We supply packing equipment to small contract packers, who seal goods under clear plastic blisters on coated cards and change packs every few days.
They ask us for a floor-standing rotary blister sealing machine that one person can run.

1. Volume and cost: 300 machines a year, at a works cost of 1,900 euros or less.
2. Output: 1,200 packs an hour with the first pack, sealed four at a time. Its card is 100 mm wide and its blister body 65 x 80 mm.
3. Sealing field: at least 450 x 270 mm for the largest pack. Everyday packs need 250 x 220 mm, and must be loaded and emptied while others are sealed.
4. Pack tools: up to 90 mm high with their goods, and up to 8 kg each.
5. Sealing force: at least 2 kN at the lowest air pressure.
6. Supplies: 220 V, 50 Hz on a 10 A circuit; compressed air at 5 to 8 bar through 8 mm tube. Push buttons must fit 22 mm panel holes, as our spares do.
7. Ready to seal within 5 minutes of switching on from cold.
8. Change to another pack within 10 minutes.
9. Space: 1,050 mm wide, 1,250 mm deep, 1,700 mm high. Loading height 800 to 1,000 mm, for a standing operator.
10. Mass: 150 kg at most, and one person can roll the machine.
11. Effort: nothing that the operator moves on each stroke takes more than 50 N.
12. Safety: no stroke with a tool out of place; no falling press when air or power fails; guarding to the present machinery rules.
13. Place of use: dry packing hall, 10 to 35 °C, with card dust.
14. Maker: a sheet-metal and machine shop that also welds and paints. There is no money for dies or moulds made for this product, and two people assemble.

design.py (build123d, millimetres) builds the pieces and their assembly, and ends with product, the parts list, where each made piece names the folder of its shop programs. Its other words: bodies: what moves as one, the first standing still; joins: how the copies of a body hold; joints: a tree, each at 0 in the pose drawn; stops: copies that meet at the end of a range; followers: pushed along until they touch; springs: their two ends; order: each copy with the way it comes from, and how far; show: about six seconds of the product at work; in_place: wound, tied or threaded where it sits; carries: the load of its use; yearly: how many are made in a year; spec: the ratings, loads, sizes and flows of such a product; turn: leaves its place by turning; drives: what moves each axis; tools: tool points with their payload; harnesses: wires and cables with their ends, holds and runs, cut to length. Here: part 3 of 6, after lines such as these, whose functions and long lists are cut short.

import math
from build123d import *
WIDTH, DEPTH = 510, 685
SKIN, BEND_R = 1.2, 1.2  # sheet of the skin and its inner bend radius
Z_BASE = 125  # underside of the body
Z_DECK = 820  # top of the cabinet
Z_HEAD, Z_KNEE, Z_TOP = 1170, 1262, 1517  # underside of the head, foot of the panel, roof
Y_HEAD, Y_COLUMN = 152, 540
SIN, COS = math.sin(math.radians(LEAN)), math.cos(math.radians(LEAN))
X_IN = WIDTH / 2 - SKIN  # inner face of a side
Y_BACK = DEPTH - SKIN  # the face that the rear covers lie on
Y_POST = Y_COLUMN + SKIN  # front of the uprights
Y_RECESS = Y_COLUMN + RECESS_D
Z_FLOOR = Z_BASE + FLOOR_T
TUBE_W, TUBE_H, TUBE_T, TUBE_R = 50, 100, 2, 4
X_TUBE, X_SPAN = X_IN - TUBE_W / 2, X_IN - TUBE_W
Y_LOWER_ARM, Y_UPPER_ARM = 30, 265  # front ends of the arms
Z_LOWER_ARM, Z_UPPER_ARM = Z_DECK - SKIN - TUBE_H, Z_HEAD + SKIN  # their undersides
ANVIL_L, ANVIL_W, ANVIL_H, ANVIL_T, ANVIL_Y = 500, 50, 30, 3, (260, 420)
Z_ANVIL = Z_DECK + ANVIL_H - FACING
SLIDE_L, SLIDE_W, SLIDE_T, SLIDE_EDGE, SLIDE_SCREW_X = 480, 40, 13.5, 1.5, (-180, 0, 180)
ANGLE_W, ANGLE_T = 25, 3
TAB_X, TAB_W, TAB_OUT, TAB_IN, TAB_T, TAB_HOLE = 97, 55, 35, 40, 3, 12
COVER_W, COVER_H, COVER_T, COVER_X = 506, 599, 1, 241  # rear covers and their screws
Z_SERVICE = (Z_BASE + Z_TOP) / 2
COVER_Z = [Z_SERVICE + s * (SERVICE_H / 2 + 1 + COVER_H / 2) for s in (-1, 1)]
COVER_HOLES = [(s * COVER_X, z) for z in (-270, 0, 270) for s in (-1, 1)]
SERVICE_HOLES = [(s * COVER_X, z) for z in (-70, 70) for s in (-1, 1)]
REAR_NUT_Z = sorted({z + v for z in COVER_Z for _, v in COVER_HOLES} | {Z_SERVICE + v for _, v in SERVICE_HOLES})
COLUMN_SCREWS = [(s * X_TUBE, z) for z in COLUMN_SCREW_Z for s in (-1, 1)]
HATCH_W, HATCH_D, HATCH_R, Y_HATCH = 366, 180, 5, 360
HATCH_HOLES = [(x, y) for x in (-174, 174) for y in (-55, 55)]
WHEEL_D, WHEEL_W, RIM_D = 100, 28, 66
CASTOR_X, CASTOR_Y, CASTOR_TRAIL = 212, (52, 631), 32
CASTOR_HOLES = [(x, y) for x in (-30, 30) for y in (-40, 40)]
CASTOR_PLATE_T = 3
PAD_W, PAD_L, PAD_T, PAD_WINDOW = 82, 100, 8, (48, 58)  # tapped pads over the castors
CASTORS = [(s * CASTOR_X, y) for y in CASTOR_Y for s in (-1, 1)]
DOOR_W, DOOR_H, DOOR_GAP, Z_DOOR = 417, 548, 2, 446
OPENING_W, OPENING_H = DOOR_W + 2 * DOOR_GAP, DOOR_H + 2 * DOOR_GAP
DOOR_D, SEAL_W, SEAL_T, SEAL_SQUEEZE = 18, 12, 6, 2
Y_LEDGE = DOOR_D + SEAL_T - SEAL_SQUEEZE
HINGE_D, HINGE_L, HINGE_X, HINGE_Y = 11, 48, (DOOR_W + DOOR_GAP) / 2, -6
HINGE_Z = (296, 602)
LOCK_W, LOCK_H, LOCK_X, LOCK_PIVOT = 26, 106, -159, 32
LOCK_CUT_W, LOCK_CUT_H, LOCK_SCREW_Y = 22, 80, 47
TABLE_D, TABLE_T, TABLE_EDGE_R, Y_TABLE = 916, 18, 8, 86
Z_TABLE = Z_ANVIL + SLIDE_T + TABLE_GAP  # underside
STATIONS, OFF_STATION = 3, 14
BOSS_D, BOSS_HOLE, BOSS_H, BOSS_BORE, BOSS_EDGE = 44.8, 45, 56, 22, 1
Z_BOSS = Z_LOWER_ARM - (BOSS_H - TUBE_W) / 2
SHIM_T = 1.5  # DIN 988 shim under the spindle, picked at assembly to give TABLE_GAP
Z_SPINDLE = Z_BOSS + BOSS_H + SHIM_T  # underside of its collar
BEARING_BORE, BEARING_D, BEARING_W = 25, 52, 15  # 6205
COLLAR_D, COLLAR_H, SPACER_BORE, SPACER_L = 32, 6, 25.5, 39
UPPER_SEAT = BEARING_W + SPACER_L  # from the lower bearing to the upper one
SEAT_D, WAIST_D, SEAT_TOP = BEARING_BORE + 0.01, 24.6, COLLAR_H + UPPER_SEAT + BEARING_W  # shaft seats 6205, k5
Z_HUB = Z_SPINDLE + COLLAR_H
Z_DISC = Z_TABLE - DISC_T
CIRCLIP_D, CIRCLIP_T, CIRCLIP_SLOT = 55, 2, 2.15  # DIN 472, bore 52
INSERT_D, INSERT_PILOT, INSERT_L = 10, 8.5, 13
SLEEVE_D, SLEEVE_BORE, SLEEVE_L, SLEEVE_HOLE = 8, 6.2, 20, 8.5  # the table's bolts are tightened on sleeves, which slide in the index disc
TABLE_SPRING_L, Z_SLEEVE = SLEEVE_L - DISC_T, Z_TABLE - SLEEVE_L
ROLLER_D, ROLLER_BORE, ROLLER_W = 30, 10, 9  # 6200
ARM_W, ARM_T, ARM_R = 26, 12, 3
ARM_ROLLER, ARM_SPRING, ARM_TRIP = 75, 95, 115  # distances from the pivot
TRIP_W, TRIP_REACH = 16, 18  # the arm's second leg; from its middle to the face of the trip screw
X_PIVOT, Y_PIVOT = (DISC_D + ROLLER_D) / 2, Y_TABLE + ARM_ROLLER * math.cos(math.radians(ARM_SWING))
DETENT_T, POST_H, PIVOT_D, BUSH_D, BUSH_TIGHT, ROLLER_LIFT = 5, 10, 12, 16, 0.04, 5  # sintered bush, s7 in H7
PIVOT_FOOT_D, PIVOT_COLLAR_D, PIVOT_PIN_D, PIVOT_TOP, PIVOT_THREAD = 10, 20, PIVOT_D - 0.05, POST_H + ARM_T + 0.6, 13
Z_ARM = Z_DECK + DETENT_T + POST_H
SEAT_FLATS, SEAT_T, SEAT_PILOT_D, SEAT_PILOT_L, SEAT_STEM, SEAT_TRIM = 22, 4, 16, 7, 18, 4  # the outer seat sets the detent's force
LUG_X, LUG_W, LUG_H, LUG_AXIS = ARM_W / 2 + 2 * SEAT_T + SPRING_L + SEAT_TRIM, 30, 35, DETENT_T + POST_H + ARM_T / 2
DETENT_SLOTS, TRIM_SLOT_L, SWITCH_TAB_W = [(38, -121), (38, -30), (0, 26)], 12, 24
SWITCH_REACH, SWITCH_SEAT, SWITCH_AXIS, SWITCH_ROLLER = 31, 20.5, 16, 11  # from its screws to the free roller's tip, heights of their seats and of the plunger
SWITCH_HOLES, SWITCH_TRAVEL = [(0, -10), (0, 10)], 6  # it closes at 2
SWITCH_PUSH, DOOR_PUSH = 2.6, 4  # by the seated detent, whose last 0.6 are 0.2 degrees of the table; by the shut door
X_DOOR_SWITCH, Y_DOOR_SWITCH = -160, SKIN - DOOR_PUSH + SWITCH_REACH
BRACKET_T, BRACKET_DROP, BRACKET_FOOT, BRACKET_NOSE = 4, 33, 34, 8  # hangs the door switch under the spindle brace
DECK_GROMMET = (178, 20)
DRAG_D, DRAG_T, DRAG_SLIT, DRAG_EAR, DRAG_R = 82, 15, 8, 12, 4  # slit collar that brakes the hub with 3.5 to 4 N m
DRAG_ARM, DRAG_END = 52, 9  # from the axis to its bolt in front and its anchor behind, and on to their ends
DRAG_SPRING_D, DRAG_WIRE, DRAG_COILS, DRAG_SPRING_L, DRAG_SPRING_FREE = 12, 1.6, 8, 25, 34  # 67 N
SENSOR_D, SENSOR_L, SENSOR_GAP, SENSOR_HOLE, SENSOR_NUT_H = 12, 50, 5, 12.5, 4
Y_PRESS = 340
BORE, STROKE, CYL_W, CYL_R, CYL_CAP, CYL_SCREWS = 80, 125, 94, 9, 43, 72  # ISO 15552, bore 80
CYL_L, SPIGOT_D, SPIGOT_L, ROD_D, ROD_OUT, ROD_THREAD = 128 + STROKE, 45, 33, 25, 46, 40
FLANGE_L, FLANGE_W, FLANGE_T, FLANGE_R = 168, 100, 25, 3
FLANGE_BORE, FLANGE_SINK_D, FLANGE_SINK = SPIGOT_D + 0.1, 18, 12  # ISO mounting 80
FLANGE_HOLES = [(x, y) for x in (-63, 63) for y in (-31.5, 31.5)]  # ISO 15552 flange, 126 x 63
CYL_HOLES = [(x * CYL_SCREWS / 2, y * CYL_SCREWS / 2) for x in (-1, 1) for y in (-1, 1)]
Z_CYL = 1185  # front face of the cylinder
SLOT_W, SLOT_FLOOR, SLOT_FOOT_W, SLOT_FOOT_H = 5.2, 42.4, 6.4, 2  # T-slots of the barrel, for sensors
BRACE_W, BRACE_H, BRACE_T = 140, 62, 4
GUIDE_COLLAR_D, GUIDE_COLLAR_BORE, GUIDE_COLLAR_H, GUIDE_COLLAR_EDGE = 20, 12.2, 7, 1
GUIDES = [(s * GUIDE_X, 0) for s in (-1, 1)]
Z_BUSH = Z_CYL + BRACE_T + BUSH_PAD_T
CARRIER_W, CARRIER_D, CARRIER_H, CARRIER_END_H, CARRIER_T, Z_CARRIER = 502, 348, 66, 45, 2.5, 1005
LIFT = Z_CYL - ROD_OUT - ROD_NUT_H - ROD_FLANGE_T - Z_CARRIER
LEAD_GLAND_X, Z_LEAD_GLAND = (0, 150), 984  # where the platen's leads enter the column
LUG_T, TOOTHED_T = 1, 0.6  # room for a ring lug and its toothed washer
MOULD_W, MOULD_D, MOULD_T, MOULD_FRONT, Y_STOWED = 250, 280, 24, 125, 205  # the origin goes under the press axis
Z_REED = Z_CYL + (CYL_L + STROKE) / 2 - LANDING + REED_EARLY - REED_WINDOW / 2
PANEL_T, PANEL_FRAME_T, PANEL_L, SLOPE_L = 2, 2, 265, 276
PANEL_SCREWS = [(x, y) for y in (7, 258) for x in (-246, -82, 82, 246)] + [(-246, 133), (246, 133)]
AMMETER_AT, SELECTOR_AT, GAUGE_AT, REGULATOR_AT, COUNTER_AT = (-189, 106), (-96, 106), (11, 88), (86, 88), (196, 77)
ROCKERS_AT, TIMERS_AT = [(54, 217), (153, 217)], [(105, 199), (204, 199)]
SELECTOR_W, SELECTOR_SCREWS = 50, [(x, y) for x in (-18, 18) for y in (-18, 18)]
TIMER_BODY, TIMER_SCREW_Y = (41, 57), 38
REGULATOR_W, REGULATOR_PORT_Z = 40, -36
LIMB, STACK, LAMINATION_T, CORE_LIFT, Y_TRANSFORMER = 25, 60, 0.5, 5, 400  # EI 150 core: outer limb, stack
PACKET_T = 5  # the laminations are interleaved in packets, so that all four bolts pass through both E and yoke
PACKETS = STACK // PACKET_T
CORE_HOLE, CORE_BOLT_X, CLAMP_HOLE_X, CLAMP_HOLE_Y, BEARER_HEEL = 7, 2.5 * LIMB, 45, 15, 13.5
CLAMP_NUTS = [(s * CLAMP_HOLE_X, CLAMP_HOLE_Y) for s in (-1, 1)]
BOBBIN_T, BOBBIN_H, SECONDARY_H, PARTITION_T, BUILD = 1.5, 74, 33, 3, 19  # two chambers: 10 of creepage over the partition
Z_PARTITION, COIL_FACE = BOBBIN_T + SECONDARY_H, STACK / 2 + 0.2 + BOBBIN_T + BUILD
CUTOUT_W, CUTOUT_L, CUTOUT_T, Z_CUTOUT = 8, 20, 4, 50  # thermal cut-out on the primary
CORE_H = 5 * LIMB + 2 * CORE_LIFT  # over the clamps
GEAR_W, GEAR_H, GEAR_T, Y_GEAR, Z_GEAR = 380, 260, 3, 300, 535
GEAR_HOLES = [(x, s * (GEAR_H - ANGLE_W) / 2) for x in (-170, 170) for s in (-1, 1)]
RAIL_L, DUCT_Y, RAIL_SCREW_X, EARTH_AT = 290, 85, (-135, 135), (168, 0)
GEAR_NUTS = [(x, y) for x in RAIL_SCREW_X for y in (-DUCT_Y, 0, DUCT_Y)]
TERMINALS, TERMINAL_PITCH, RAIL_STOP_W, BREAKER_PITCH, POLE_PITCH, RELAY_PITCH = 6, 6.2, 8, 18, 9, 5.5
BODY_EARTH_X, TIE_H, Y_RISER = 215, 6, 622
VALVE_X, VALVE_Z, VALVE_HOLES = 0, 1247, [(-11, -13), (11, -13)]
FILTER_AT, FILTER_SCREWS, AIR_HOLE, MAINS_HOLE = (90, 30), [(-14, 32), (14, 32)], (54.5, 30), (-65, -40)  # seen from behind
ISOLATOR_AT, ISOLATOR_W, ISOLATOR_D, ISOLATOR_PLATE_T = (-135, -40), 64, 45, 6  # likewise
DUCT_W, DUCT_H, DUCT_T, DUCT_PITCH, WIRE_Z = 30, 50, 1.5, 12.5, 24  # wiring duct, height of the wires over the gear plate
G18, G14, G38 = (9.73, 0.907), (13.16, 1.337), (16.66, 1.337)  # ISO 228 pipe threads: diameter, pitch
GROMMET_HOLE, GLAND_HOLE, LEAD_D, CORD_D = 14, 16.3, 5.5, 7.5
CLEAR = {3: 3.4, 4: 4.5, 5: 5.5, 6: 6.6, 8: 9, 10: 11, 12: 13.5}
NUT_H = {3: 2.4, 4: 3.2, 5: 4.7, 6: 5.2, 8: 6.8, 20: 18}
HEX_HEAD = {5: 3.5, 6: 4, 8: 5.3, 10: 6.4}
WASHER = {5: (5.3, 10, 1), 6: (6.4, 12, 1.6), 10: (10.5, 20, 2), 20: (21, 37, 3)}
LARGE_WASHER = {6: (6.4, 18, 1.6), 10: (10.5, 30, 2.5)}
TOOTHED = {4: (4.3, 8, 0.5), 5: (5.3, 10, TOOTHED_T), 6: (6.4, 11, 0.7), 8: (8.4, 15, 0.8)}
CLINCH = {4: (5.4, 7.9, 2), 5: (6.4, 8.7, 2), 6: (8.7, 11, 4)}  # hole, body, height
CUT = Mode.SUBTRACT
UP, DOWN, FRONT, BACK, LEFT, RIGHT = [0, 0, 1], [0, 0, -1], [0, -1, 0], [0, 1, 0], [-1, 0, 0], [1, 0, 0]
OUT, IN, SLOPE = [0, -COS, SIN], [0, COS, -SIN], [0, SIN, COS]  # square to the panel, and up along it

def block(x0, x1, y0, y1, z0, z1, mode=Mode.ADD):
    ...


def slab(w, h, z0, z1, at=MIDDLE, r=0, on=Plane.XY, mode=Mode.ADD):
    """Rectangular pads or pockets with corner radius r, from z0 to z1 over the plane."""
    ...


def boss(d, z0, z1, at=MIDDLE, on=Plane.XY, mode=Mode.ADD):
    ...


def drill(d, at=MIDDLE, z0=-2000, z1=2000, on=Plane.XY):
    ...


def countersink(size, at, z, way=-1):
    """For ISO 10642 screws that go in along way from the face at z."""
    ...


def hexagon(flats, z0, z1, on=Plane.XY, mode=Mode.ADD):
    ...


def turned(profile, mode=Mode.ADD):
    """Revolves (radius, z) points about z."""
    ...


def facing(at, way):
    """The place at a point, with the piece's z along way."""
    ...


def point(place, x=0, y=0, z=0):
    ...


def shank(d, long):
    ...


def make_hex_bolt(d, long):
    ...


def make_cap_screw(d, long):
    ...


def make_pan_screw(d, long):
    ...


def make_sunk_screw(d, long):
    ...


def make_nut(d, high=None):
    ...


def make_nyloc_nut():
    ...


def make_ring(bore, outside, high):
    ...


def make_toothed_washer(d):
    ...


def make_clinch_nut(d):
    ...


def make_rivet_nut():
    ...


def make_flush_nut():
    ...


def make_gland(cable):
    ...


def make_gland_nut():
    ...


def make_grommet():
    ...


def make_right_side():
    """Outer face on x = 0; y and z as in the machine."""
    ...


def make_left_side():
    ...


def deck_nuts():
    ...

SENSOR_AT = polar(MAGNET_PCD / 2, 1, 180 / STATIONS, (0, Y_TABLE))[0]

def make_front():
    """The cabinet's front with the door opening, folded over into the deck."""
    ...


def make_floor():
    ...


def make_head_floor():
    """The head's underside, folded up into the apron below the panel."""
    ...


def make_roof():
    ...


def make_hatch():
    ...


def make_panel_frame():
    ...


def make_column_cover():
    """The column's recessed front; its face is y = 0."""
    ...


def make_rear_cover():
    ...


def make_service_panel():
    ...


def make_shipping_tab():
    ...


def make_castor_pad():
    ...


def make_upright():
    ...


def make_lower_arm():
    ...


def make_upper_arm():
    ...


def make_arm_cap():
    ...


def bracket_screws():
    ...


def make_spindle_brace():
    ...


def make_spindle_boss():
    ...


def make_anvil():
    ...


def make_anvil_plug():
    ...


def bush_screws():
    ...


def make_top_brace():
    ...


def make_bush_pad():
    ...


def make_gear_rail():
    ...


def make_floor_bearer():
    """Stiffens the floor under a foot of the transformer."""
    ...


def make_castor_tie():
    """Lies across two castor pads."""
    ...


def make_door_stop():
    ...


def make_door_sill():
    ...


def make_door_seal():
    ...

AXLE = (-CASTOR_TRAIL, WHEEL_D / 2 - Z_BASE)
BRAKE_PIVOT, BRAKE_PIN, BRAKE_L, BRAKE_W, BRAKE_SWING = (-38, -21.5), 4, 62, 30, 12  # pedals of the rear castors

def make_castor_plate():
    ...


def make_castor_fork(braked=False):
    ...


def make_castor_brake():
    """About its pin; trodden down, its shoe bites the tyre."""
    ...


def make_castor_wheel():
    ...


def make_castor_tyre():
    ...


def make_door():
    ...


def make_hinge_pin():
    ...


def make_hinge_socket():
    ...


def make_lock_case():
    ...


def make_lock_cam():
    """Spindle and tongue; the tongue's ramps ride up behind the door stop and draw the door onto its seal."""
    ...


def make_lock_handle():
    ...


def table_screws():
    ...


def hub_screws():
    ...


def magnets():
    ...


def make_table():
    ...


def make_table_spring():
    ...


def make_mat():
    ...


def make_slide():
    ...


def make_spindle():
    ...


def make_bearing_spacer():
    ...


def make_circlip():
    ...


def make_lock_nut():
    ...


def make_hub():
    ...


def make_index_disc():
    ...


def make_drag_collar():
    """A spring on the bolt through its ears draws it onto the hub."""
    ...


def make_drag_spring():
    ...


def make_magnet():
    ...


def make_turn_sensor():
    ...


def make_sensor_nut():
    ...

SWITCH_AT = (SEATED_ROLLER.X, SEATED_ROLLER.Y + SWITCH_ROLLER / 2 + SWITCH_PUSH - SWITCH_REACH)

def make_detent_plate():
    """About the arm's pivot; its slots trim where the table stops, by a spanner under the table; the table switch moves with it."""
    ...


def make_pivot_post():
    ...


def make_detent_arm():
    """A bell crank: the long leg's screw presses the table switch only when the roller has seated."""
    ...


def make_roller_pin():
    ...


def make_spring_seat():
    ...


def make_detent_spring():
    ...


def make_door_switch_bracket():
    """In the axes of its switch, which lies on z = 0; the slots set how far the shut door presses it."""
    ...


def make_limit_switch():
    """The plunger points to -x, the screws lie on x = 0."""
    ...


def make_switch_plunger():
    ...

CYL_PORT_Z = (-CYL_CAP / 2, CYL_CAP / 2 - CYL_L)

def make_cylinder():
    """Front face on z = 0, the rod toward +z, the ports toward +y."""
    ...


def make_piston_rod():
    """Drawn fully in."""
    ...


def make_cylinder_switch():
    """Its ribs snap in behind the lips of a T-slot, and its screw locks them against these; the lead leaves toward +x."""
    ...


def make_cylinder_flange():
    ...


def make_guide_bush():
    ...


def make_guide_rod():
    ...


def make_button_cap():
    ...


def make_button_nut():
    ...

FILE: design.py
def make_counter_display():
    with BuildPart() as display:
        slab(29, 10, 1.5, 2.5, [(1.5, 0)])
    return display.part


# ---------------------------------------------------------------- transformer
def make_core_e():
    with BuildPart() as core:
        slab(6 * LIMB, PACKET_T, 0, 4 * LIMB)
        slab(LIMB, PACKET_T, 0, 3 * LIMB, [(s * 1.5 * LIMB, 0) for s in (-1, 1)], mode=CUT)
        drill(CORE_HOLE, [(s * CORE_BOLT_X, 3.5 * LIMB) for s in (-1, 1)], on=Plane.XZ)
    return core.part


def make_core_yoke():
    with BuildPart() as yoke:
        slab(6 * LIMB, PACKET_T, 0, LIMB)
        drill(CORE_HOLE, [(s * CORE_BOLT_X, LIMB / 2) for s in (-1, 1)], on=Plane.XZ)
    return yoke.part


def make_core_clamp():
    """An angle: one leg lies on the core at y = 0, the other on z = 0."""
    with BuildPart() as clamp:
        block(-3 * LIMB, 3 * LIMB, 0, ANGLE_T, 0, ANGLE_W)
        block(-3 * LIMB, 3 * LIMB, 0, ANGLE_W, 0, ANGLE_T)
        drill(CLEAR[6], [(s * CORE_BOLT_X, CORE_LIFT + LIMB / 2) for s in (-1, 1)], on=Plane.XZ)
        drill(CLINCH[6][0], CLAMP_NUTS)
    return clamp.part


def coil_outline(build, z0, z1, mode=Mode.ADD):
    """The bobbin's tube, grown by build all round."""
    grow = 2 * (0.2 + BOBBIN_T + build)
    slab(2 * LIMB + grow, STACK + grow, z0, z1, r=2 + build, mode=mode)


def make_bobbin():
    with BuildPart() as bobbin:
        coil_outline(0, 0, BOBBIN_H)
        for z, thick in ((0, BOBBIN_T), (Z_PARTITION, PARTITION_T), (BOBBIN_H - BOBBIN_T, BOBBIN_T)):
            slab(4 * LIMB - 1, STACK + 2 * LIMB - 1, z, z + thick, r=8)
        slab(2 * LIMB + 0.4, STACK + 0.4, 0, BOBBIN_H, mode=CUT)
        slab(36, LIMB, BOBBIN_H - BOBBIN_T, BOBBIN_H, [(0, -STACK / 2 - LIMB / 2 - 3)], mode=CUT)  # way out for the taps
    return bobbin.part


def winding(z0, z1):
    with BuildPart() as coil:
        coil_outline(BUILD, z0, z1)
        coil_outline(0, 0, BOBBIN_H, CUT)
    return coil.part


def make_primary_winding():
    return winding(Z_PARTITION + PARTITION_T, BOBBIN_H - BOBBIN_T)


def make_secondary_winding():
    return winding(BOBBIN_T, Z_PARTITION)


def make_thermal_cutout():
    with BuildPart() as cutout:
        slab(CUTOUT_W, CUTOUT_L, 0, CUTOUT_T, r=2)
    return cutout.part


STRIP_PITCH, STRIP_W, STRIP_H, STRIP_ENTRY = 12.5, 22, 20, 13.5
STRIP_X = [STRIP_PITCH * (k - 2.5) for k in range(6)]


def make_terminal_strip():
    """Shrouded: the winding's tails go in at the side, the leads from above."""
    with BuildPart() as strip:
        slab(2 * CLAMP_HOLE_X + 14, STRIP_W, 0, 8, r=2)
        slab(77, STRIP_W, 8, STRIP_H)
        drill(7, [(x, 0) for x in STRIP_X], STRIP_H - 1, STRIP_H)
        for s in (-1, 1):
            drill(7, [(x, STRIP_ENTRY) for x in STRIP_X], s * (STRIP_W / 2 - 1), s * STRIP_W / 2, Plane.XZ)
        drill(CLEAR[6], [(s * CLAMP_HOLE_X, 0) for s in (-1, 1)])
    return strip.part


FUSE_PITCH, FUSE_L, FUSE_H, FUSE_OUTLET = 18, 62, 32, -25


def make_fuse_block():
    """Two covered holders: the winding's tails go in at the back, the leads from above."""
    poles = (-FUSE_PITCH / 2, FUSE_PITCH / 2)
    with BuildPart() as holder:
        slab(2 * CLAMP_HOLE_X + 14, STRIP_W, 0, 8, r=2)
        slab(2 * FUSE_PITCH + 2, FUSE_L, 0, FUSE_H, r=2)
        slab(FUSE_PITCH - 4, 40, FUSE_H, FUSE_H + 6, [(x, 2) for x in poles], r=2)  # carriers of the fuses
        drill(7, [(x, FUSE_OUTLET) for x in poles], FUSE_H - 1, FUSE_H)
        drill(7, [(x, STRIP_ENTRY) for x in poles], -FUSE_L / 2, 1 - FUSE_L / 2, Plane.XZ)
        drill(CLEAR[6], [(s * CLAMP_HOLE_X, 0) for s in (-1, 1)])
    return holder.part


# ---------------------------------------------------------------- gear plate: z = 0 is its face
def make_gear_plate():
    with BuildPart() as plate:
        slab(GEAR_W, GEAR_H, -GEAR_T, 0, r=5)
        drill(CLEAR[5], GEAR_HOLES + [EARTH_AT])
        drill(CLINCH[4][0], GEAR_NUTS)
    return plate.part


def make_din_rail():
    with BuildPart() as rail:  # DIN rail 35 x 7.5
        slab(RAIL_L, 27, 0, 7.5)
        slab(RAIL_L, 35, 6.5, 7.5)
        slab(RAIL_L, 25, 1, 7.5, mode=CUT)
        drill(CLEAR[4], [(x, 0) for x in RAIL_SCREW_X])
    return rail.part


def make_rail_device(wide, high, shoulder, nose, deep, poles=1, pitch=0, lever=False):
    """A case that clips over the rail; each pole has a sunk screw and a wire entry at top and foot."""
    ways = [pitch * (k - (poles - 1) / 2) for k in range(poles)]
    screws, well = [(x, s * (high + nose) / 4) for x in ways for s in (-1, 1)], min(wide / poles - 1.6, 7)
    with BuildPart() as case:
        slab(wide, high, 2, 7.5 + shoulder)
        slab(wide, nose, 2, 7.5 + deep)
        slab(wide, 33.8, 2, 7.5, mode=CUT)
        slab(wide, 35.2, 6.4, 7.5, mode=CUT)
        drill(well, screws, shoulder + 1.5, shoulder + 7.5)
        slab(well - 1, 0.8, shoulder + 0.5, shoulder + 1.5, screws, mode=CUT)
        slab(well, 2, WIRE_Z - 3, WIRE_Z + 3, [(x, s * high / 2) for x in ways for s in (-1, 1)], mode=CUT)
        if lever:
            slab(wide - 4, 6, 7.5 + deep, 15.5 + deep, [(0, 6)])
    return case.part


def make_rail_stop():
    with BuildPart() as stop:
        slab(RAIL_STOP_W, 44, 2, 34, r=1)
        slab(RAIL_STOP_W, 33.8, 2, 7.5, mode=CUT)
        slab(RAIL_STOP_W, 35.2, 6.4, 7.5, mode=CUT)
        slab(RAIL_STOP_W, 28, 14, 28, mode=CUT)
    return stop.part


def make_duct():
    with BuildPart() as duct:
        slab(RAIL_L, DUCT_W, 0, DUCT_H)
        slab(RAIL_L, DUCT_W + 1.2, DUCT_H - 2, DUCT_H)  # beads for the lid
        slab(RAIL_L, DUCT_W - 2 * DUCT_T, DUCT_T, DUCT_H, mode=CUT)
        slab(6, 2 * DUCT_W, 10, DUCT_H, [(DUCT_PITCH * k, 0) for k in range(-11, 12)], mode=CUT)
        drill(CLEAR[4], [(x, 0) for x in RAIL_SCREW_X])
    return duct.part


def make_duct_lid():
    with BuildPart() as lid:
        slab(RAIL_L, DUCT_W + 3.6, -4, DUCT_T)
        slab(RAIL_L, DUCT_W + 1.2, -2, 0, mode=CUT)
        slab(RAIL_L, DUCT_W, -4, 0, mode=CUT)
    return lid.part


def make_isolator():
    """Behind the service panel, whose inner face is z = 0."""
    with BuildPart() as body:
        slab(46, 52, -ISOLATOR_D, 0, r=3)
        drill(4, SELECTOR_SCREWS, -12, 0)
        drill(6.1, z0=-15)
        drill(9.1, z0=-15, z1=-12)
    return body.part


def make_isolator_plate():
    with BuildPart() as plate:
        slab(ISOLATOR_W, ISOLATOR_W, 0, ISOLATOR_PLATE_T, r=5)
        slab(12, 4, ISOLATOR_PLATE_T, 26, [(-24, -8.2)])  # eye for a padlock, beside the knob when it is off
        drill(7, [(-24, 19)], on=Plane.XZ)
        countersink(4, SELECTOR_SCREWS, ISOLATOR_PLATE_T)
        drill(10)
    return plate.part


def make_isolator_knob():
    seat = SKIN + ISOLATOR_PLATE_T + 0.2
    with BuildPart() as knob:
        slab(12, 52, seat, 30, [(0, 5)], r=4)
        turned([(0, -14.9), (4.5, -14.9), (4.5, -12.1), (3, -12.1), (3, seat), (17, seat), (16, 14), (0, 14)])
        drill(7, [(24, SKIN + 19)], on=Plane.YZ)
    return knob.part


def make_tie_mount():
    with BuildPart() as mount:
        slab(20, 20, 0, 2, r=2)
        slab(10, 10, 2, TIE_H)
        slab(5, 10, 2, 4, mode=CUT)
    return mount.part


# ---------------------------------------------------------------- air
VALVE_OUTLETS, VALVE_EXHAUSTS, VALVE_H, VALVE_T = (-11.25, 11.25), (-19.5, 19.5), 35, 22
ELBOW_H, ELBOW_REACH, TUBE_STOP, GAUGE_ELBOW_H, PILOT_H, PILOT_REACH = 15.5, 23.5, 5.5, 22, 35, 16
TEE_H, PRESSURE_W, PRESSURE_H = 36, 32, 58


def make_valve():
    """5/2 valve on its side: outlets toward +y, supply and exhausts toward -y."""
    half = VALVE_H / 2
    with BuildPart() as body:
        slab(67, VALVE_H, 0, VALVE_T)
        drill(4.3, VALVE_HOLES)
        drill(G14[0], [(x, VALVE_T / 2) for x in VALVE_OUTLETS], -half, 10 - half, Plane.XZ)
        drill(G14[0], [(0, VALVE_T / 2)], half - 10, half, Plane.XZ)
        drill(G18[0], [(x, VALVE_T / 2) for x in VALVE_EXHAUSTS], half - 10, half, Plane.XZ)
    return body.part


def make_valve_coil():
    with BuildPart() as coil:
        block(33.5, 47.5, -17, 17, 0.3, VALVE_T - 0.3)  # pilot
        block(47.5, 76.5, -12.5, 16.5, 0.3, VALVE_T - 0.3)
        block(48.5, 76.5, 16.5, 42.5, 1, VALVE_T - 1)  # plug
        boss(16, 76.5, 84.5, [(31.5, VALVE_T / 2)], Plane.YZ)
        boss(15, 76.5, 80.5, [(2, VALVE_T / 2)], Plane.YZ)
    return coil.part


def make_exhaust_throttle():
    with BuildPart() as throttle:
        shank(G18[0], 7)
        hexagon(12, 0, 4)
        turned([(0, 4), (5.5, 4), (5.5, 17), (4, 17), (4, 20), (2, 20), (2, 24), (4, 24), (4, 28), (0, 28)])
        drill(5, z1=15)
    return throttle.part


def elbow_head(tube, axis=ELBOW_H):
    """Swivel head of a push-in elbow; the tube goes in from +x."""
    boss(15, 0, axis + 7.5)
    boss(14, 0, ELBOW_REACH - 2.5, [(0, axis)], Plane.YZ)
    boss(tube + 4, 0, ELBOW_REACH, [(0, axis)], Plane.YZ)
    drill(5, z1=axis + 3)
    drill(4.5, [(0, axis)], 0, ELBOW_REACH, Plane.YZ)
    drill(tube + 0.1, [(0, axis)], TUBE_STOP, ELBOW_REACH, Plane.YZ)


def make_elbow(thread, flats, tube=8):
    with BuildPart() as elbow:
        shank(thread[0], 7)
        hexagon(flats, 0, 5.5)
        elbow_head(tube)
    return elbow.part


def make_valve_tee():
    with BuildPart() as tee:
        shank(G14[0], 7)
        hexagon(16, 0, 5.5)
        hexagon(17, ELBOW_H + 7.5, TEE_H)
        elbow_head(8)
        drill(3)
        drill(G14[0], z0=TEE_H - 10)
    return tee.part


def make_pressure_switch():
    with BuildPart() as switch:
        shank(G14[0], 7)
        hexagon(22, 0, 8)
        slab(PRESSURE_W, PRESSURE_W, 8, PRESSURE_H, r=4)
        drill(8, z0=PRESSURE_H - 2)  # setting screw
        drill(1, z1=4)
    return switch.part


def make_gauge_elbow():
    with BuildPart() as elbow:
        hexagon(17, 0, 12)
        elbow_head(6, GAUGE_ELBOW_H)
        drill(G18[0], z0=0, z1=11)
    return elbow.part


def pilot_port(on):
    """Push-in 4, toward the back of the plane."""
    boss(10, -PILOT_REACH, 0, [(0, PILOT_H)], on)
    drill(4.1, [(0, PILOT_H)], -PILOT_REACH, 2, on)


def make_check_valve():
    with BuildPart() as valve:
        shank(G38[0], 7)
        hexagon(22, 0, 5.5)
        boss(20, 5.5, 28)
        boss(12, 28, 42)
        elbow_head(8)
        pilot_port(Plane.XZ)
    return valve.part


def make_branch_elbow():
    with BuildPart() as elbow:
        shank(G38[0], 7)
        hexagon(19, 0, 5.5)
        boss(12, 20, 42)
        elbow_head(8)
        pilot_port(Plane.YZ)
        drill(3, z1=PILOT_H)
    return elbow.part


FILTER_Z = 32  # its axis, behind the service panel


def make_filter():
    with BuildPart() as head:
        slab(40, 36, FILTER_Z - 20, FILTER_Z + 20, r=3)
        block(-20, 20, 14, 16, 0, FILTER_Z)  # bracket
        block(-20, 20, 14, 40, 0, 2)
        drill(CLEAR[4], FILTER_SCREWS)
        for s in (-1, 1):
            drill(G14[0], [(0, FILTER_Z)], s * 20, s * 10, Plane.YZ)
        drill(6, [(0, FILTER_Z)], on=Plane.YZ)
        drill(32, [(0, FILTER_Z)], 10, 18, Plane.XZ)
        drill(8, [(0, FILTER_Z)], 0, 18, Plane.XZ)
    return head.part


def make_filter_bowl():
    with BuildPart() as bowl:
        turned([(16, -7), (16, 0), (17, 0), (17, 52), (10, 62), (5, 62), (5, 74), (0, 74), (0, 59), (9, 59), (13.5, 51), (13.5, -7)])
    return bowl.part


def make_shutoff_valve():
    with BuildPart() as valve:
        shank(G14[0], 7)
        hexagon(17, 0, 6)
        turned([(0, 6), (8, 6), (8, 12), (12, 12), (12, 34), (7.5, 34), (7.5, 54), (0, 54)])
        drill(5.5)
        drill(8.1, z0=36)  # push-in 8
    return valve.part


# ---------------------------------------------------------------- places
FLIP = Rot(180, 0, 0)
PANEL = Plane((0, Y_HEAD, Z_KNEE), RIGHT, OUT).location
DOOR = Plane((0, 0, Z_DOOR), RIGHT, FRONT).location
LOCK = DOOR * Pos(LOCK_X, 0)
GEAR = Plane((0, Y_GEAR - GEAR_T, Z_GEAR), RIGHT, FRONT).location
COVERS = [Plane((0, Y_BACK, z), LEFT, BACK).location for z in COVER_Z]
SERVICE = Plane((0, Y_BACK, Z_SERVICE), LEFT, BACK).location
FILTER = SERVICE * Pos(*FILTER_AT, SKIN)
VALVE = Plane((VALVE_X, Y_PRESS + BRACE_W / 2, VALVE_Z), LEFT, BACK).location
CYLINDER = Plane((0, Y_PRESS, Z_CYL), BACK, DOWN).location
REGULATOR = PANEL * Pos(*REGULATOR_AT)
PRESS = Pos(0, Y_PRESS)

SPINDLE = Pos(0, Y_TABLE)
TABLE = SPINDLE * Rot(0, 0, -OFF_STATION)
PIVOT = Pos(X_PIVOT, Y_PIVOT)
TRANSFORMER = Pos(0, Y_TRANSFORMER, Z_FLOOR + ANGLE_T)
COIL = TRANSFORMER * Pos(0, 0, CORE_LIFT + LIMB)
LAYERS = [COIL * Pos(0, (k + 0.5) * PACKET_T - STACK / 2, 3 * LIMB * (k % 2)) * Rot(0, 180 * (k % 2), 0) for k in range(PACKETS)]
CLAMPS = [TRANSFORMER * Pos(0, 0, z) * Rot(0, over, turn) * Pos(0, STACK / 2) for z, over in ((0, 0), (CORE_H, 180)) for turn in (180, 0)]
STRIPS = [TRANSFORMER * Pos(0, s * (STACK / 2 + CLAMP_HOLE_Y), CORE_H) for s in (-1, 1)]
CORE_BOLTS = [(s * CORE_BOLT_X, Z_FLOOR + ANGLE_T + CORE_LIFT + k * LIMB) for k in (0.5, 4.5) for s in (-1, 1)]
SWIVELS = [Pos(*c, Z_BASE) for c in CASTORS]
BRAKES = [swivel * Pos(BRAKE_PIVOT[0], 0, BRAKE_PIVOT[1]) for swivel in SWIVELS[2:]]
WHEELS = [Pos(x + AXLE[0], y, WHEEL_D / 2) * Rot(90, 0, 0) for x, y in CASTORS]
BEARINGS_Z = (Z_HUB, Z_HUB + UPPER_SEAT)
SPRING_ENDS = [(X_PIVOT + x, Y_PIVOT - ARM_SPRING, Z_ARM + ARM_T / 2) for x in (ARM_W / 2 + SEAT_T, LUG_X - SEAT_TRIM - SEAT_T)]
ROLLER = PIVOT * Pos(0, -ARM_ROLLER, Z_ARM + ARM_T + ROLLER_LIFT)
SWITCH = PIVOT * Pos(*SWITCH_AT, Z_DECK + DETENT_T) * Rot(0, 0, -90)
TRIP = PIVOT * facing((ARM_TRIP, 0, Z_ARM + ARM_T / 2), FRONT)
DRAG_EARS = [SPINDLE * Plane((s * (DRAG_SLIT / 2 + DRAG_EAR), -DRAG_ARM, Z_DECK + DRAG_T / 2), BACK, (s, 0, 0)).location for s in (1, -1)]
DRAG_SPRING_ENDS = [DRAG_EARS[1] * Pos(0, 0, WASHER[6][2] + z) for z in (0, DRAG_SPRING_L)]
DOOR_SWITCH = Plane((X_DOOR_SWITCH, Y_DOOR_SWITCH, Z_LOWER_ARM - BRACKET_DROP), BACK, RIGHT).location
MOULD = Pos(MOULD_D / 2 - MOULD_FRONT, Y_STOWED, Z_FLOOR) * Rot(0, 0, 90)
ISOLATOR = SERVICE * Pos(*ISOLATOR_AT)
STUDS = {"door": Plane((DOOR_W / 2 - SKIN, (DOOR_D + SKIN) / 2, 540), UP, LEFT).location, "brace": Plane((160, Y_TABLE, Z_LOWER_ARM), LEFT, DOWN).location,
         "service": Plane((130, Y_BACK, 865), RIGHT, FRONT).location, "upright": Plane((X_SPAN + 14, Y_POST + TUBE_H, 945), DOWN, BACK).location,
         "rail": Plane((BODY_EARTH_X, Y_GEAR, Z_GEAR + GEAR_HOLES[1][1]), DOWN, FRONT).location,
         "bearer": Plane((100, Y_TRANSFORMER + STACK / 2 + CLAMP_HOLE_Y + BEARER_HEEL, Z_FLOOR + 14), UP, BACK).location,
         "panel": PANEL * Pos(-40, 175, -PANEL_T) * Rot(0, 180, 0)}  # each lug lies along its x
TERMINAL_X = [-128 + TERMINAL_PITCH * k for k in range(TERMINALS)]
RAIL_STOP_X = (TERMINAL_X[0] - (TERMINAL_PITCH + RAIL_STOP_W) / 2, TERMINAL_X[-1] + (TERMINAL_PITCH + RAIL_STOP_W) / 2)
BREAKER_X, CONTROL_BREAKER_X, CONTACTOR_X, RAIL_TIMER_X, RELAY_X = 125, 97.5, (20, 65.5), (-12, -30), (-74, -51)
EARTH_STEP = NUT_H[5] + LUG_T + TOOTHED_T  # from nut to nut on the stud
GAUGE_ELBOW = PANEL * Pos(*GAUGE_AT, -PANEL_T) * Rot(0, 180, 0)
GAUGE_LINE_ELBOW = REGULATOR * Plane((0, -REGULATOR_W / 2, REGULATOR_PORT_Z), LEFT, FRONT).location
REGULATOR_ELBOWS = [REGULATOR * Plane((s * REGULATOR_W / 2, 0, REGULATOR_PORT_Z), (0, -COS, -SIN), (s, 0, 0)).location for s in (-1, 1)]
VALVE_ELBOWS = [VALVE * Plane((x, s * VALVE_H / 2, VALVE_T / 2), way, (0, s, 0)).location for x, s, way in ((VALVE_OUTLETS[0], 1, LEFT), (VALVE_OUTLETS[1], 1, UP), (0, -1, UP))]
PRESSURE_SWITCH = VALVE_ELBOWS[0] * Pos(0, 0, TEE_H)
CHECK_VALVE = Plane((CYL_W / 2, Y_PRESS, Z_CYL - CYL_PORT_Z[0]), UP, RIGHT).location
BRANCH_ELBOW = Plane((CYL_W / 2, Y_PRESS, Z_CYL - CYL_PORT_Z[1]), BACK, RIGHT).location
CYLINDER_SWITCH = Plane((-SLOT_FLOOR, Y_PRESS, Z_REED), UP, LEFT).location
FILTER_ELBOW = FILTER * Plane((-20, 0, FILTER_Z), DOWN, LEFT).location
PANEL_PLUG = (X_IN - 12, 410, 1400)
TIES = {  # adhesive mounts: the copy that carries each, its place, the face's normal, the way of the bundle
    "link": ("Gear plate-1", point(GEAR, -172, 0), FRONT, UP), "plate": ("Gear plate-1", point(GEAR, 174, 97), FRONT, [0.7, 0, 0.7]),
    **{f"arm {k}": ("Lower arm-2", (X_SPAN, y, 745), LEFT, BACK) for k, y in enumerate((330, 425, 520), 1)},
    **{f"post {k}": ("Upright-2", (X_SPAN, Y_RISER, z), LEFT, UP) for k, z in enumerate((795, 940, 1085, 1230), 1)},
    "side 1": ("Right side-1", (X_IN, 565, 1335), LEFT, [0, -0.6, 0.8]), "side 2": ("Right side-1", (X_IN, 480, PANEL_PLUG[2]), LEFT, BACK),
    "mains": ("Right side-1", (X_IN, 282, 545), LEFT, UP),
    **{f"panel {k}": ("Panel-1", point(PANEL, *at, -PANEL_T), IN, RIGHT) for k, at in enumerate([(160, 135), (55, 135), (-40, 135), (-130, 148), (0, 38)], 1)},
    "panel stop": ("Panel-1", point(PANEL, -24, 210, -PANEL_T), IN, SLOPE),
    **{f"timer {k}": (f"Timer-{k}", point(PANEL, x - TIMER_BODY[0] / 2, y + 12, -58), LEFT, SLOPE) for k, (x, y) in enumerate(TIMERS_AT, 1)},
    **{f"cord {k}": ("Lower arm-2", (X_TUBE - 10, y, Z_LOWER_ARM), DOWN, BACK) for k, y in enumerate((475, 345), 1)},
    "leads 1": ("Gear plate-1", (0, Y_GEAR, Z_GEAR), BACK, UP), "tap leads": ("Gear plate-1", (110, Y_GEAR, Z_GEAR), BACK, UP),
    **{f"recess {k}": ("Column cover-1", (sum(LEAD_GLAND_X) / 2, Y_RECESS + SKIN, z), BACK, UP) for k, z in enumerate((845, 920), 1)},
    **{f"air {k}": ("Upright-1", (-X_SPAN, Y_RISER, z), RIGHT, UP) for k, z in enumerate((1030, 1125, 1220), 1)},
    **{f"supply {k}": ("Upper arm-1", (10 - X_TUBE, y, Z_UPPER_ARM + TUBE_H), UP, BACK) for k, y in enumerate((528, 420, 312), 1)},
    "brace": ("Top brace-1", (-140, Y_PRESS - BRACE_W / 2, 1235), FRONT, RIGHT),
    **{f"feed {k}": ("Upper arm-2", (X_SPAN, y, 1256), LEFT, BACK) for k, y in enumerate((370, 440), 1)},
    **{f"floor {k}": ("Head floor-1", (x, 535, Z_UPPER_ARM), UP, [-0.8, y, 0]) for k, (x, y) in enumerate(((155, 0.6), (50, -0.6)), 1)},
    **{f"valve {k}": ("Head floor-1", (x, y, Z_UPPER_ARM), UP, way) for k, (x, y, way) in enumerate(((120, 588, LEFT), (0, 588, LEFT), (-100, 520, FRONT)), 1)},
    "pilot": ("Cylinder-1", (CYL_W / 2 - 1.5, Y_PRESS - 22, Z_CYL + CYL_L / 2), RIGHT, UP),
    **{f"switch lead {k}": ("Lower arm-2", (X_SPAN, y, z), LEFT, way) for k, (y, z, way) in enumerate(((75, 785, BACK), (170, 785, BACK), (235, 738, [0, -0.6, 0.8])), 1)},
    "door lead": ("Lower arm-1", (10 - X_TUBE, 190, Z_LOWER_ARM), DOWN, BACK),
    **{f"rail {k}": ("Gear rail-2", (x, Y_GEAR, Z_GEAR + GEAR_HOLES[1][1]), FRONT, UP) for k, x in enumerate((BODY_EARTH_X + 20, -205), 1)},
    "reed mount": ("Cylinder-1", (1.5 - CYL_W / 2, Y_PRESS + 20, 1318), LEFT, [0, 0.8, -0.6]),
}

if __name__ == "__main__":
    clinch_m4, pan_m4, nut_m3, nut_m6 = make_clinch_nut(4), make_pan_screw(4, 8), make_nut(3), make_nut(6)
    washer_m6, washer_m10, toothed_washer = make_ring(*WASHER[6]), make_ring(*WASHER[10]), make_toothed_washer(5)
    clinch_m5, toothed_m4, toothed_m6, flush_nut = make_clinch_nut(5), make_toothed_washer(4), make_toothed_washer(6), make_flush_nut()
    gland, gland_nut, grommet, elbow = make_gland(LEAD_D), make_gland_nut(), make_grommet(), make_elbow(G14, 16)
    washer_m5, button_cap, button_nut = make_ring(*WASHER[5]), make_button_cap(), make_button_nut()
    castor_plate, castor_wheel, castor_tyre = make_castor_plate(), make_castor_wheel(), make_castor_tyre()
    limit_switch, plunger = make_limit_switch(), make_switch_plunger()

    def each(places, piece):
        return [place * piece for place in places]

    def at_height(place, points, z):
        return [place * Pos(x, y, z) for x, y in points]

    def under(place, points, z):
        return [p * FLIP for p in at_height(place, points, z)]

    assembly = Compound(children=[
        # body
        Pos(0, 0, Z_BASE) * make_floor(),  # Floor-1
        *each([Pos(*c, Z_FLOOR) for c in CASTORS], make_castor_pad()),  # Castor pad
        *each([Pos(0, y, Z_FLOOR + PAD_T) for y in CASTOR_Y], make_castor_tie()),  # Castor tie
        *each([Pos(s * TAB_X, 0, Z_BASE) for s in (-1, 1)], make_shipping_tab()),  # Shipping tab
        *each([Pos(0, Y_TRANSFORMER, Z_FLOOR) * Rot(0, 0, turn) * Pos(0, -STACK / 2 - CLAMP_HOLE_Y) for turn in (0, 180)], make_floor_bearer()),  # Floor bearer
        *each([Pos(s * X_TUBE, Y_POST + TUBE_H / 2, Z_LOWER_ARM) for s in (-1, 1)], make_upright()),  # Upright
        *each([Pos(s * X_TUBE, Y_POST, Z_LOWER_ARM + TUBE_H / 2) for s in (-1, 1)], make_lower_arm()),  # Lower arm
        *each([Pos(s * X_TUBE, Y_POST, Z_UPPER_ARM + TUBE_H / 2) for s in (-1, 1)], make_upper_arm()),  # Upper arm
        *each([Plane((s * X_TUBE, Y_UPPER_ARM, Z_UPPER_ARM + TUBE_H / 2), RIGHT, FRONT).location for s in (-1, 1)], make_arm_cap()),  # Arm cap
        SPINDLE * Pos(0, 0, Z_LOWER_ARM + TUBE_W / 2) * make_spindle_brace(),  # Spindle brace-1
        SPINDLE * Pos(0, 0, Z_BOSS) * make_spindle_boss(),  # Spindle boss-1
        PRESS * Pos(0, 0, Z_CYL) * make_top_brace(),  # Top brace-1
        *each(at_height(PRESS, GUIDES, Z_CYL + BRACE_T), make_bush_pad()),  # Bush pad
        Location() * make_front(),  # Front-1
        *each([Pos(0, 0, Z_DOOR) * Rot(0, turn, 0) * Pos(OPENING_W / 2, 0) for turn in (180, 0)], make_door_stop()),  # Door stop
        *each([Pos(0, 0, Z_DOOR) * Rot(0, turn, 0) * Pos(OPENING_H / 2, 0) for turn in (90, -90)], make_door_sill()),  # Door sill
        *each([Pos(0, y, Z_DECK + ANVIL_H / 2) for y in ANVIL_Y], make_anvil()),  # Anvil
        Pos(0, 0, Z_HEAD) * make_head_floor(),  # Head floor-1
        Pos(-WIDTH / 2, 0) * make_left_side(),  # Left side-1
        Pos(WIDTH / 2, 0) * make_right_side(),  # Right side-1
        *each([Pos(0, Y_GEAR, Z_GEAR + v) for x, v in GEAR_HOLES if x > 0], make_gear_rail()),  # Gear rail
        PANEL * Pos(0, 0, -PANEL_T) * make_panel_frame(),  # Panel frame-1
        Pos(0, 0, Z_TOP) * make_roof(),  # Roof-1
        *each([facing((s * COVER_X, Y_BACK - SKIN, z), FRONT) for s in (-1, 1) for z in REAR_NUT_Z], clinch_m4),  # Cover nut
        *each(under(Pos(0, Y_HATCH), HATCH_HOLES, Z_TOP - SKIN), clinch_m4),  # Hatch nut
        *each(under(Location(), deck_nuts(), Z_DECK - SKIN), clinch_m5),  # Deck nut
        *each(under(PANEL, PANEL_SCREWS, -PANEL_T - PANEL_FRAME_T), clinch_m4),  # Frame nut
        *each(under(GEAR, GEAR_HOLES, -GEAR_T - ANGLE_T), clinch_m5),  # Gear rail nut
        Pos(0, Y_COLUMN, Z_DECK) * make_column_cover(),  # Column cover-1
        *each([facing((x, Y_POST, z), FRONT) for x, z in COLUMN_SCREWS], flush_nut),  # Column nut
        *each([facing((x, Y_COLUMN, z), FRONT) for x, z in COLUMN_SCREWS], toothed_m4),  # Column washer
        *each([facing((x, Y_COLUMN - TOOTHED[4][2], z), FRONT) for x, z in COLUMN_SCREWS], make_pan_screw(4, 12)),  # Column screw
        *each(COVERS, make_rear_cover()),  # Rear cover
        *each([p for c in COVERS for p in at_height(c, COVER_HOLES, COVER_T)], toothed_m4),  # Cover washer
        *each([p for c in COVERS for p in at_height(c, COVER_HOLES, COVER_T + TOOTHED[4][2])], pan_m4),  # Cover screw
        SERVICE * make_service_panel(),  # Service panel-1
        *each(at_height(SERVICE, SERVICE_HOLES, SKIN), pan_m4),  # Service screw
        Pos(0, Y_HATCH, Z_TOP) * make_hatch(),  # Hatch-1
        *each(at_height(Pos(0, Y_HATCH), HATCH_HOLES, Z_TOP + SKIN), toothed_m4),  # Hatch washer
        *each(at_height(Pos(0, Y_HATCH), HATCH_HOLES, Z_TOP + SKIN + TOOTHED[4][2]), pan_m4),  # Hatch screw
        # castors
        *each(SWIVELS[:2], castor_plate),  # Castor plate
        *each(SWIVELS[:2], make_castor_fork()),  # Castor fork
        *each(WHEELS[:2], castor_wheel),  # Castor wheel
        *each(WHEELS[:2], castor_tyre),  # Castor tyre
        *each(SWIVELS[2:], castor_plate),  # Rear castor plate
        *each(SWIVELS[2:], make_castor_fork(braked=True)),  # Rear castor fork
        *each(WHEELS[2:], castor_wheel),  # Rear castor wheel
        *each(WHEELS[2:], castor_tyre),  # Rear castor tyre
        *each(BRAKES, make_castor_brake()),  # Rear castor brake
        *each([p for s in SWIVELS for p in under(s, CASTOR_HOLES, -CASTOR_PLATE_T)], make_toothed_washer(8)),  # Castor washer
        *each([p for s in SWIVELS for p in under(s, CASTOR_HOLES, -CASTOR_PLATE_T - TOOTHED[8][2])], make_hex_bolt(8, 16)),  # Castor bolt
        # door
        DOOR * make_door(),  # Door-1
        DOOR * Pos(0, 0, -Y_LEDGE) * make_door_seal(),  # Door seal-1
        *each([Pos(HINGE_X, HINGE_Y, z) for z in HINGE_Z], make_hinge_pin()),  # Hinge pin
        *each([Pos(HINGE_X, HINGE_Y, z) for z in HINGE_Z], make_hinge_socket()),  # Hinge socket
        LOCK * make_lock_case(),  # Lock case-1
        LOCK * Pos(0, LOCK_PIVOT) * make_lock_cam(),  # Lock cam-1
        LOCK * Pos(0, LOCK_PIVOT) * make_lock_handle(),  # Lock handle-1
        *each(under(LOCK, [(0, s * LOCK_SCREW_Y) for s in (-1, 1)], -SKIN), make_pan_screw(3, 5)),  # Lock screw
        # table
        *each([Pos(0, y, Z_ANVIL) for y in ANVIL_Y], make_slide()),  # Slide
        *each([Pos(x, y, Z_ANVIL + SLIDE_T / 2) for y in ANVIL_Y for x in SLIDE_SCREW_X], make_pan_screw(5, 20)),  # Slide screw
        *each([Pos(x, y, Z_ANVIL) for y in ANVIL_Y for x in SLIDE_SCREW_X], make_rivet_nut()),  # Slide nut
        *each([Plane((s * ANVIL_L / 2, y, Z_DECK + ANVIL_H / 2), BACK, (s, 0, 0)).location for y in ANVIL_Y for s in (-1, 1)], make_anvil_plug()),  # Anvil plug
        SPINDLE * Pos(0, 0, Z_BOSS + BOSS_H) * make_ring(BOSS_BORE + 0.1, COLLAR_D, SHIM_T),  # Spindle shim-1
        SPINDLE * Pos(0, 0, Z_SPINDLE) * make_spindle(),  # Spindle-1
        SPINDLE * Pos(0, 0, Z_BOSS) * FLIP * make_ring(*WASHER[20]),  # Spindle washer-1
        SPINDLE * Pos(0, 0, Z_BOSS - WASHER[20][2]) * FLIP * make_nut(20),  # Spindle nut-1
        *each([SPINDLE * Pos(0, 0, z) for z in BEARINGS_Z], make_ring(BEARING_BORE, 33.6, BEARING_W)),  # Bearing inner ring
        *each([SPINDLE * Pos(0, 0, z) for z in BEARINGS_Z], make_ring(33.8, BEARING_D, BEARING_W)),  # Bearing outer ring
        SPINDLE * Pos(0, 0, Z_HUB + BEARING_W) * make_bearing_spacer(),  # Bearing spacer-1
        SPINDLE * Pos(0, 0, Z_SPINDLE + SEAT_TOP) * make_lock_nut(),  # Lock nut-1
        TABLE * Pos(0, 0, Z_HUB) * make_hub(),  # Hub-1
        TABLE * Pos(0, 0, BEARINGS_Z[1] - CIRCLIP_T) * make_circlip(),  # Hub circlip-1
        TABLE * Pos(0, 0, Z_DISC) * make_index_disc(),  # Index disc-1
        *each(at_height(TABLE, hub_screws(), Z_TABLE), make_sunk_screw(5, 16)),  # Hub screw
        TABLE * Pos(0, 0, Z_TABLE) * make_table(),  # Table-1
        *each(at_height(TABLE, table_screws(), Z_TABLE), make_ring(6, INSERT_D, INSERT_L)),  # Table insert
        *each(at_height(TABLE, table_screws(), Z_SLEEVE), make_ring(SLEEVE_BORE, SLEEVE_D, SLEEVE_L)),  # Table sleeve
        *each(at_height(TABLE, table_screws(), Z_SLEEVE), make_table_spring()),  # Table spring
        *each(under(TABLE, table_screws(), Z_SLEEVE), washer_m6),  # Table washer
        *each(under(TABLE, table_screws(), Z_SLEEVE - WASHER[6][2]), make_hex_bolt(6, 30)),  # Table bolt
        TABLE * Pos(0, 0, Z_TABLE + TABLE_T) * make_mat(),  # Mat-1
        *each(at_height(TABLE, magnets(), Z_TABLE), make_magnet()),  # Magnet
        SPINDLE * Pos(0, 0, Z_DECK) * make_drag_collar(),  # Drag collar-1
        *each([DRAG_EARS[0], DRAG_EARS[1], DRAG_SPRING_ENDS[1]], washer_m6),  # Drag washer
        DRAG_EARS[0] * Pos(0, 0, WASHER[6][2]) * make_hex_bolt(6, 70),  # Drag bolt-1
        DRAG_SPRING_ENDS[0] * make_drag_spring(),  # Drag spring-1
        DRAG_SPRING_ENDS[1] * Pos(0, 0, WASHER[6][2]) * make_nyloc_nut(),  # Drag nut-1
        SPINDLE * Pos(0, DRAG_ARM, Z_DECK + DRAG_T) * washer_m5,  # Anchor washer-1
        SPINDLE * Pos(0, DRAG_ARM, Z_DECK + DRAG_T + WASHER[5][2]) * make_hex_bolt(5, 20),  # Anchor screw-1
        # detent
        PIVOT * Pos(0, 0, Z_DECK) * make_detent_plate(),  # Detent plate-1
        *each(at_height(PIVOT, DETENT_SLOTS, Z_DECK + DETENT_T), washer_m5),  # Detent washer
        *each(at_height(PIVOT, DETENT_SLOTS, Z_DECK + DETENT_T + WASHER[5][2]), make_hex_bolt(5, 12)),  # Detent screw
        PIVOT * Pos(0, 0, Z_DECK + DETENT_T) * make_pivot_post(),  # Pivot post-1
        PIVOT * Pos(0, 0, Z_ARM) * make_detent_arm(),  # Detent arm-1
        PIVOT * Pos(0, 0, Z_ARM) * make_ring(PIVOT_D, BUSH_D + BUSH_TIGHT, ARM_T),  # Arm bush-1
        PIVOT * Pos(0, 0, Z_DECK + DETENT_T + PIVOT_TOP) * make_ring(*LARGE_WASHER[6]),  # Pivot washer-1
        PIVOT * Pos(0, 0, Z_DECK + DETENT_T + PIVOT_TOP + LARGE_WASHER[6][2]) * make_hex_bolt(6, 12),  # Pivot bolt-1
        ROLLER * Pos(0, 0, -ROLLER_LIFT) * make_roller_pin(),  # Roller pin-1
        ROLLER * make_ring(ROLLER_BORE, 16.4, ROLLER_W),  # Roller inner ring-1
        ROLLER * make_ring(16.6, ROLLER_D, ROLLER_W),  # Roller-1
        *each([facing(p, way) * Pos(0, 0, -SEAT_T) for p, way in zip(SPRING_ENDS, (RIGHT, LEFT))], make_spring_seat()),  # Spring seat
        PIVOT * facing((LUG_X + DETENT_T, -ARM_SPRING, Z_DECK + LUG_AXIS), RIGHT) * nut_m6,  # Seat nut-1
        facing(SPRING_ENDS[0], RIGHT) * make_detent_spring(),  # Detent spring-1
        TRIP * Pos(0, 0, TRIP_REACH - HEX_HEAD[6]) * make_hex_bolt(6, 30),  # Trip screw-1
        TRIP * Pos(0, 0, -TRIP_W / 2) * FLIP * nut_m6,  # Trip nut-1
        # interlocks
        SWITCH * limit_switch,  # Table switch-1
        SWITCH * plunger,  # Switch plunger-1
        Pos(*SENSOR_AT, Z_TABLE - SENSOR_GAP) * make_turn_sensor(),  # Turn sensor-1
        *each([Pos(*SENSOR_AT, z) for z in (Z_DECK, Z_DECK - SKIN - SENSOR_NUT_H)], make_sensor_nut()),  # Sensor nut
        DOOR_SWITCH * make_door_switch_bracket(),  # Door switch bracket-1
        *each(under(SPINDLE, bracket_screws(), Z_LOWER_ARM), flush_nut),  # Bracket nut
        *each(under(SPINDLE, bracket_screws(), Z_LOWER_ARM - BRACKET_T), toothed_m4),  # Bracket washer
        *each(under(SPINDLE, bracket_screws(), Z_LOWER_ARM - BRACKET_T - TOOTHED[4][2]), make_pan_screw(4, 16)),  # Bracket screw
        DOOR_SWITCH * limit_switch,  # Door switch-1
        DOOR_SWITCH * Pos(DOOR_PUSH, 0) * plunger,  # Door switch plunger-1
        *each([p for switch in (SWITCH, DOOR_SWITCH) for p in at_height(switch, SWITCH_HOLES, SWITCH_SEAT)], make_cap_screw(4, 25)),  # Switch screw
        Pos(*DECK_GROMMET, Z_DECK) * grommet,  # Deck grommet-1
        # press
        PRESS * Pos(0, 0, Z_CYL - FLANGE_T) * make_cylinder_flange(),  # Cylinder flange-1
        *each(at_height(PRESS, FLANGE_HOLES, Z_CYL + BRACE_T), make_cap_screw(10, 25)),  # Flange screw
        CYLINDER * make_cylinder(),  # Cylinder-1
        CYLINDER * Pos(0, 0, LIFT) * make_piston_rod(),  # Piston rod-1
        CYLINDER_SWITCH * make_cylinder_switch(),  # Cylinder switch-1
        *each(under(PRESS, CYL_HOLES, Z_CYL - FLANGE_T + FLANGE_SINK), make_cap_screw(10, 25)),  # Cylinder screw
        *each(at_height(PRESS, GUIDES, Z_BUSH), make_guide_bush()),  # Guide bush
        *each(at_height(PRESS, bush_screws(), Z_BUSH + 6), make_cap_screw(4, 12)),  # Bush screw
        *each(at_height(PRESS, GUIDES, Z_CARRIER + GUIDE_COLLAR_H), make_guide_rod()),  # Guide rod
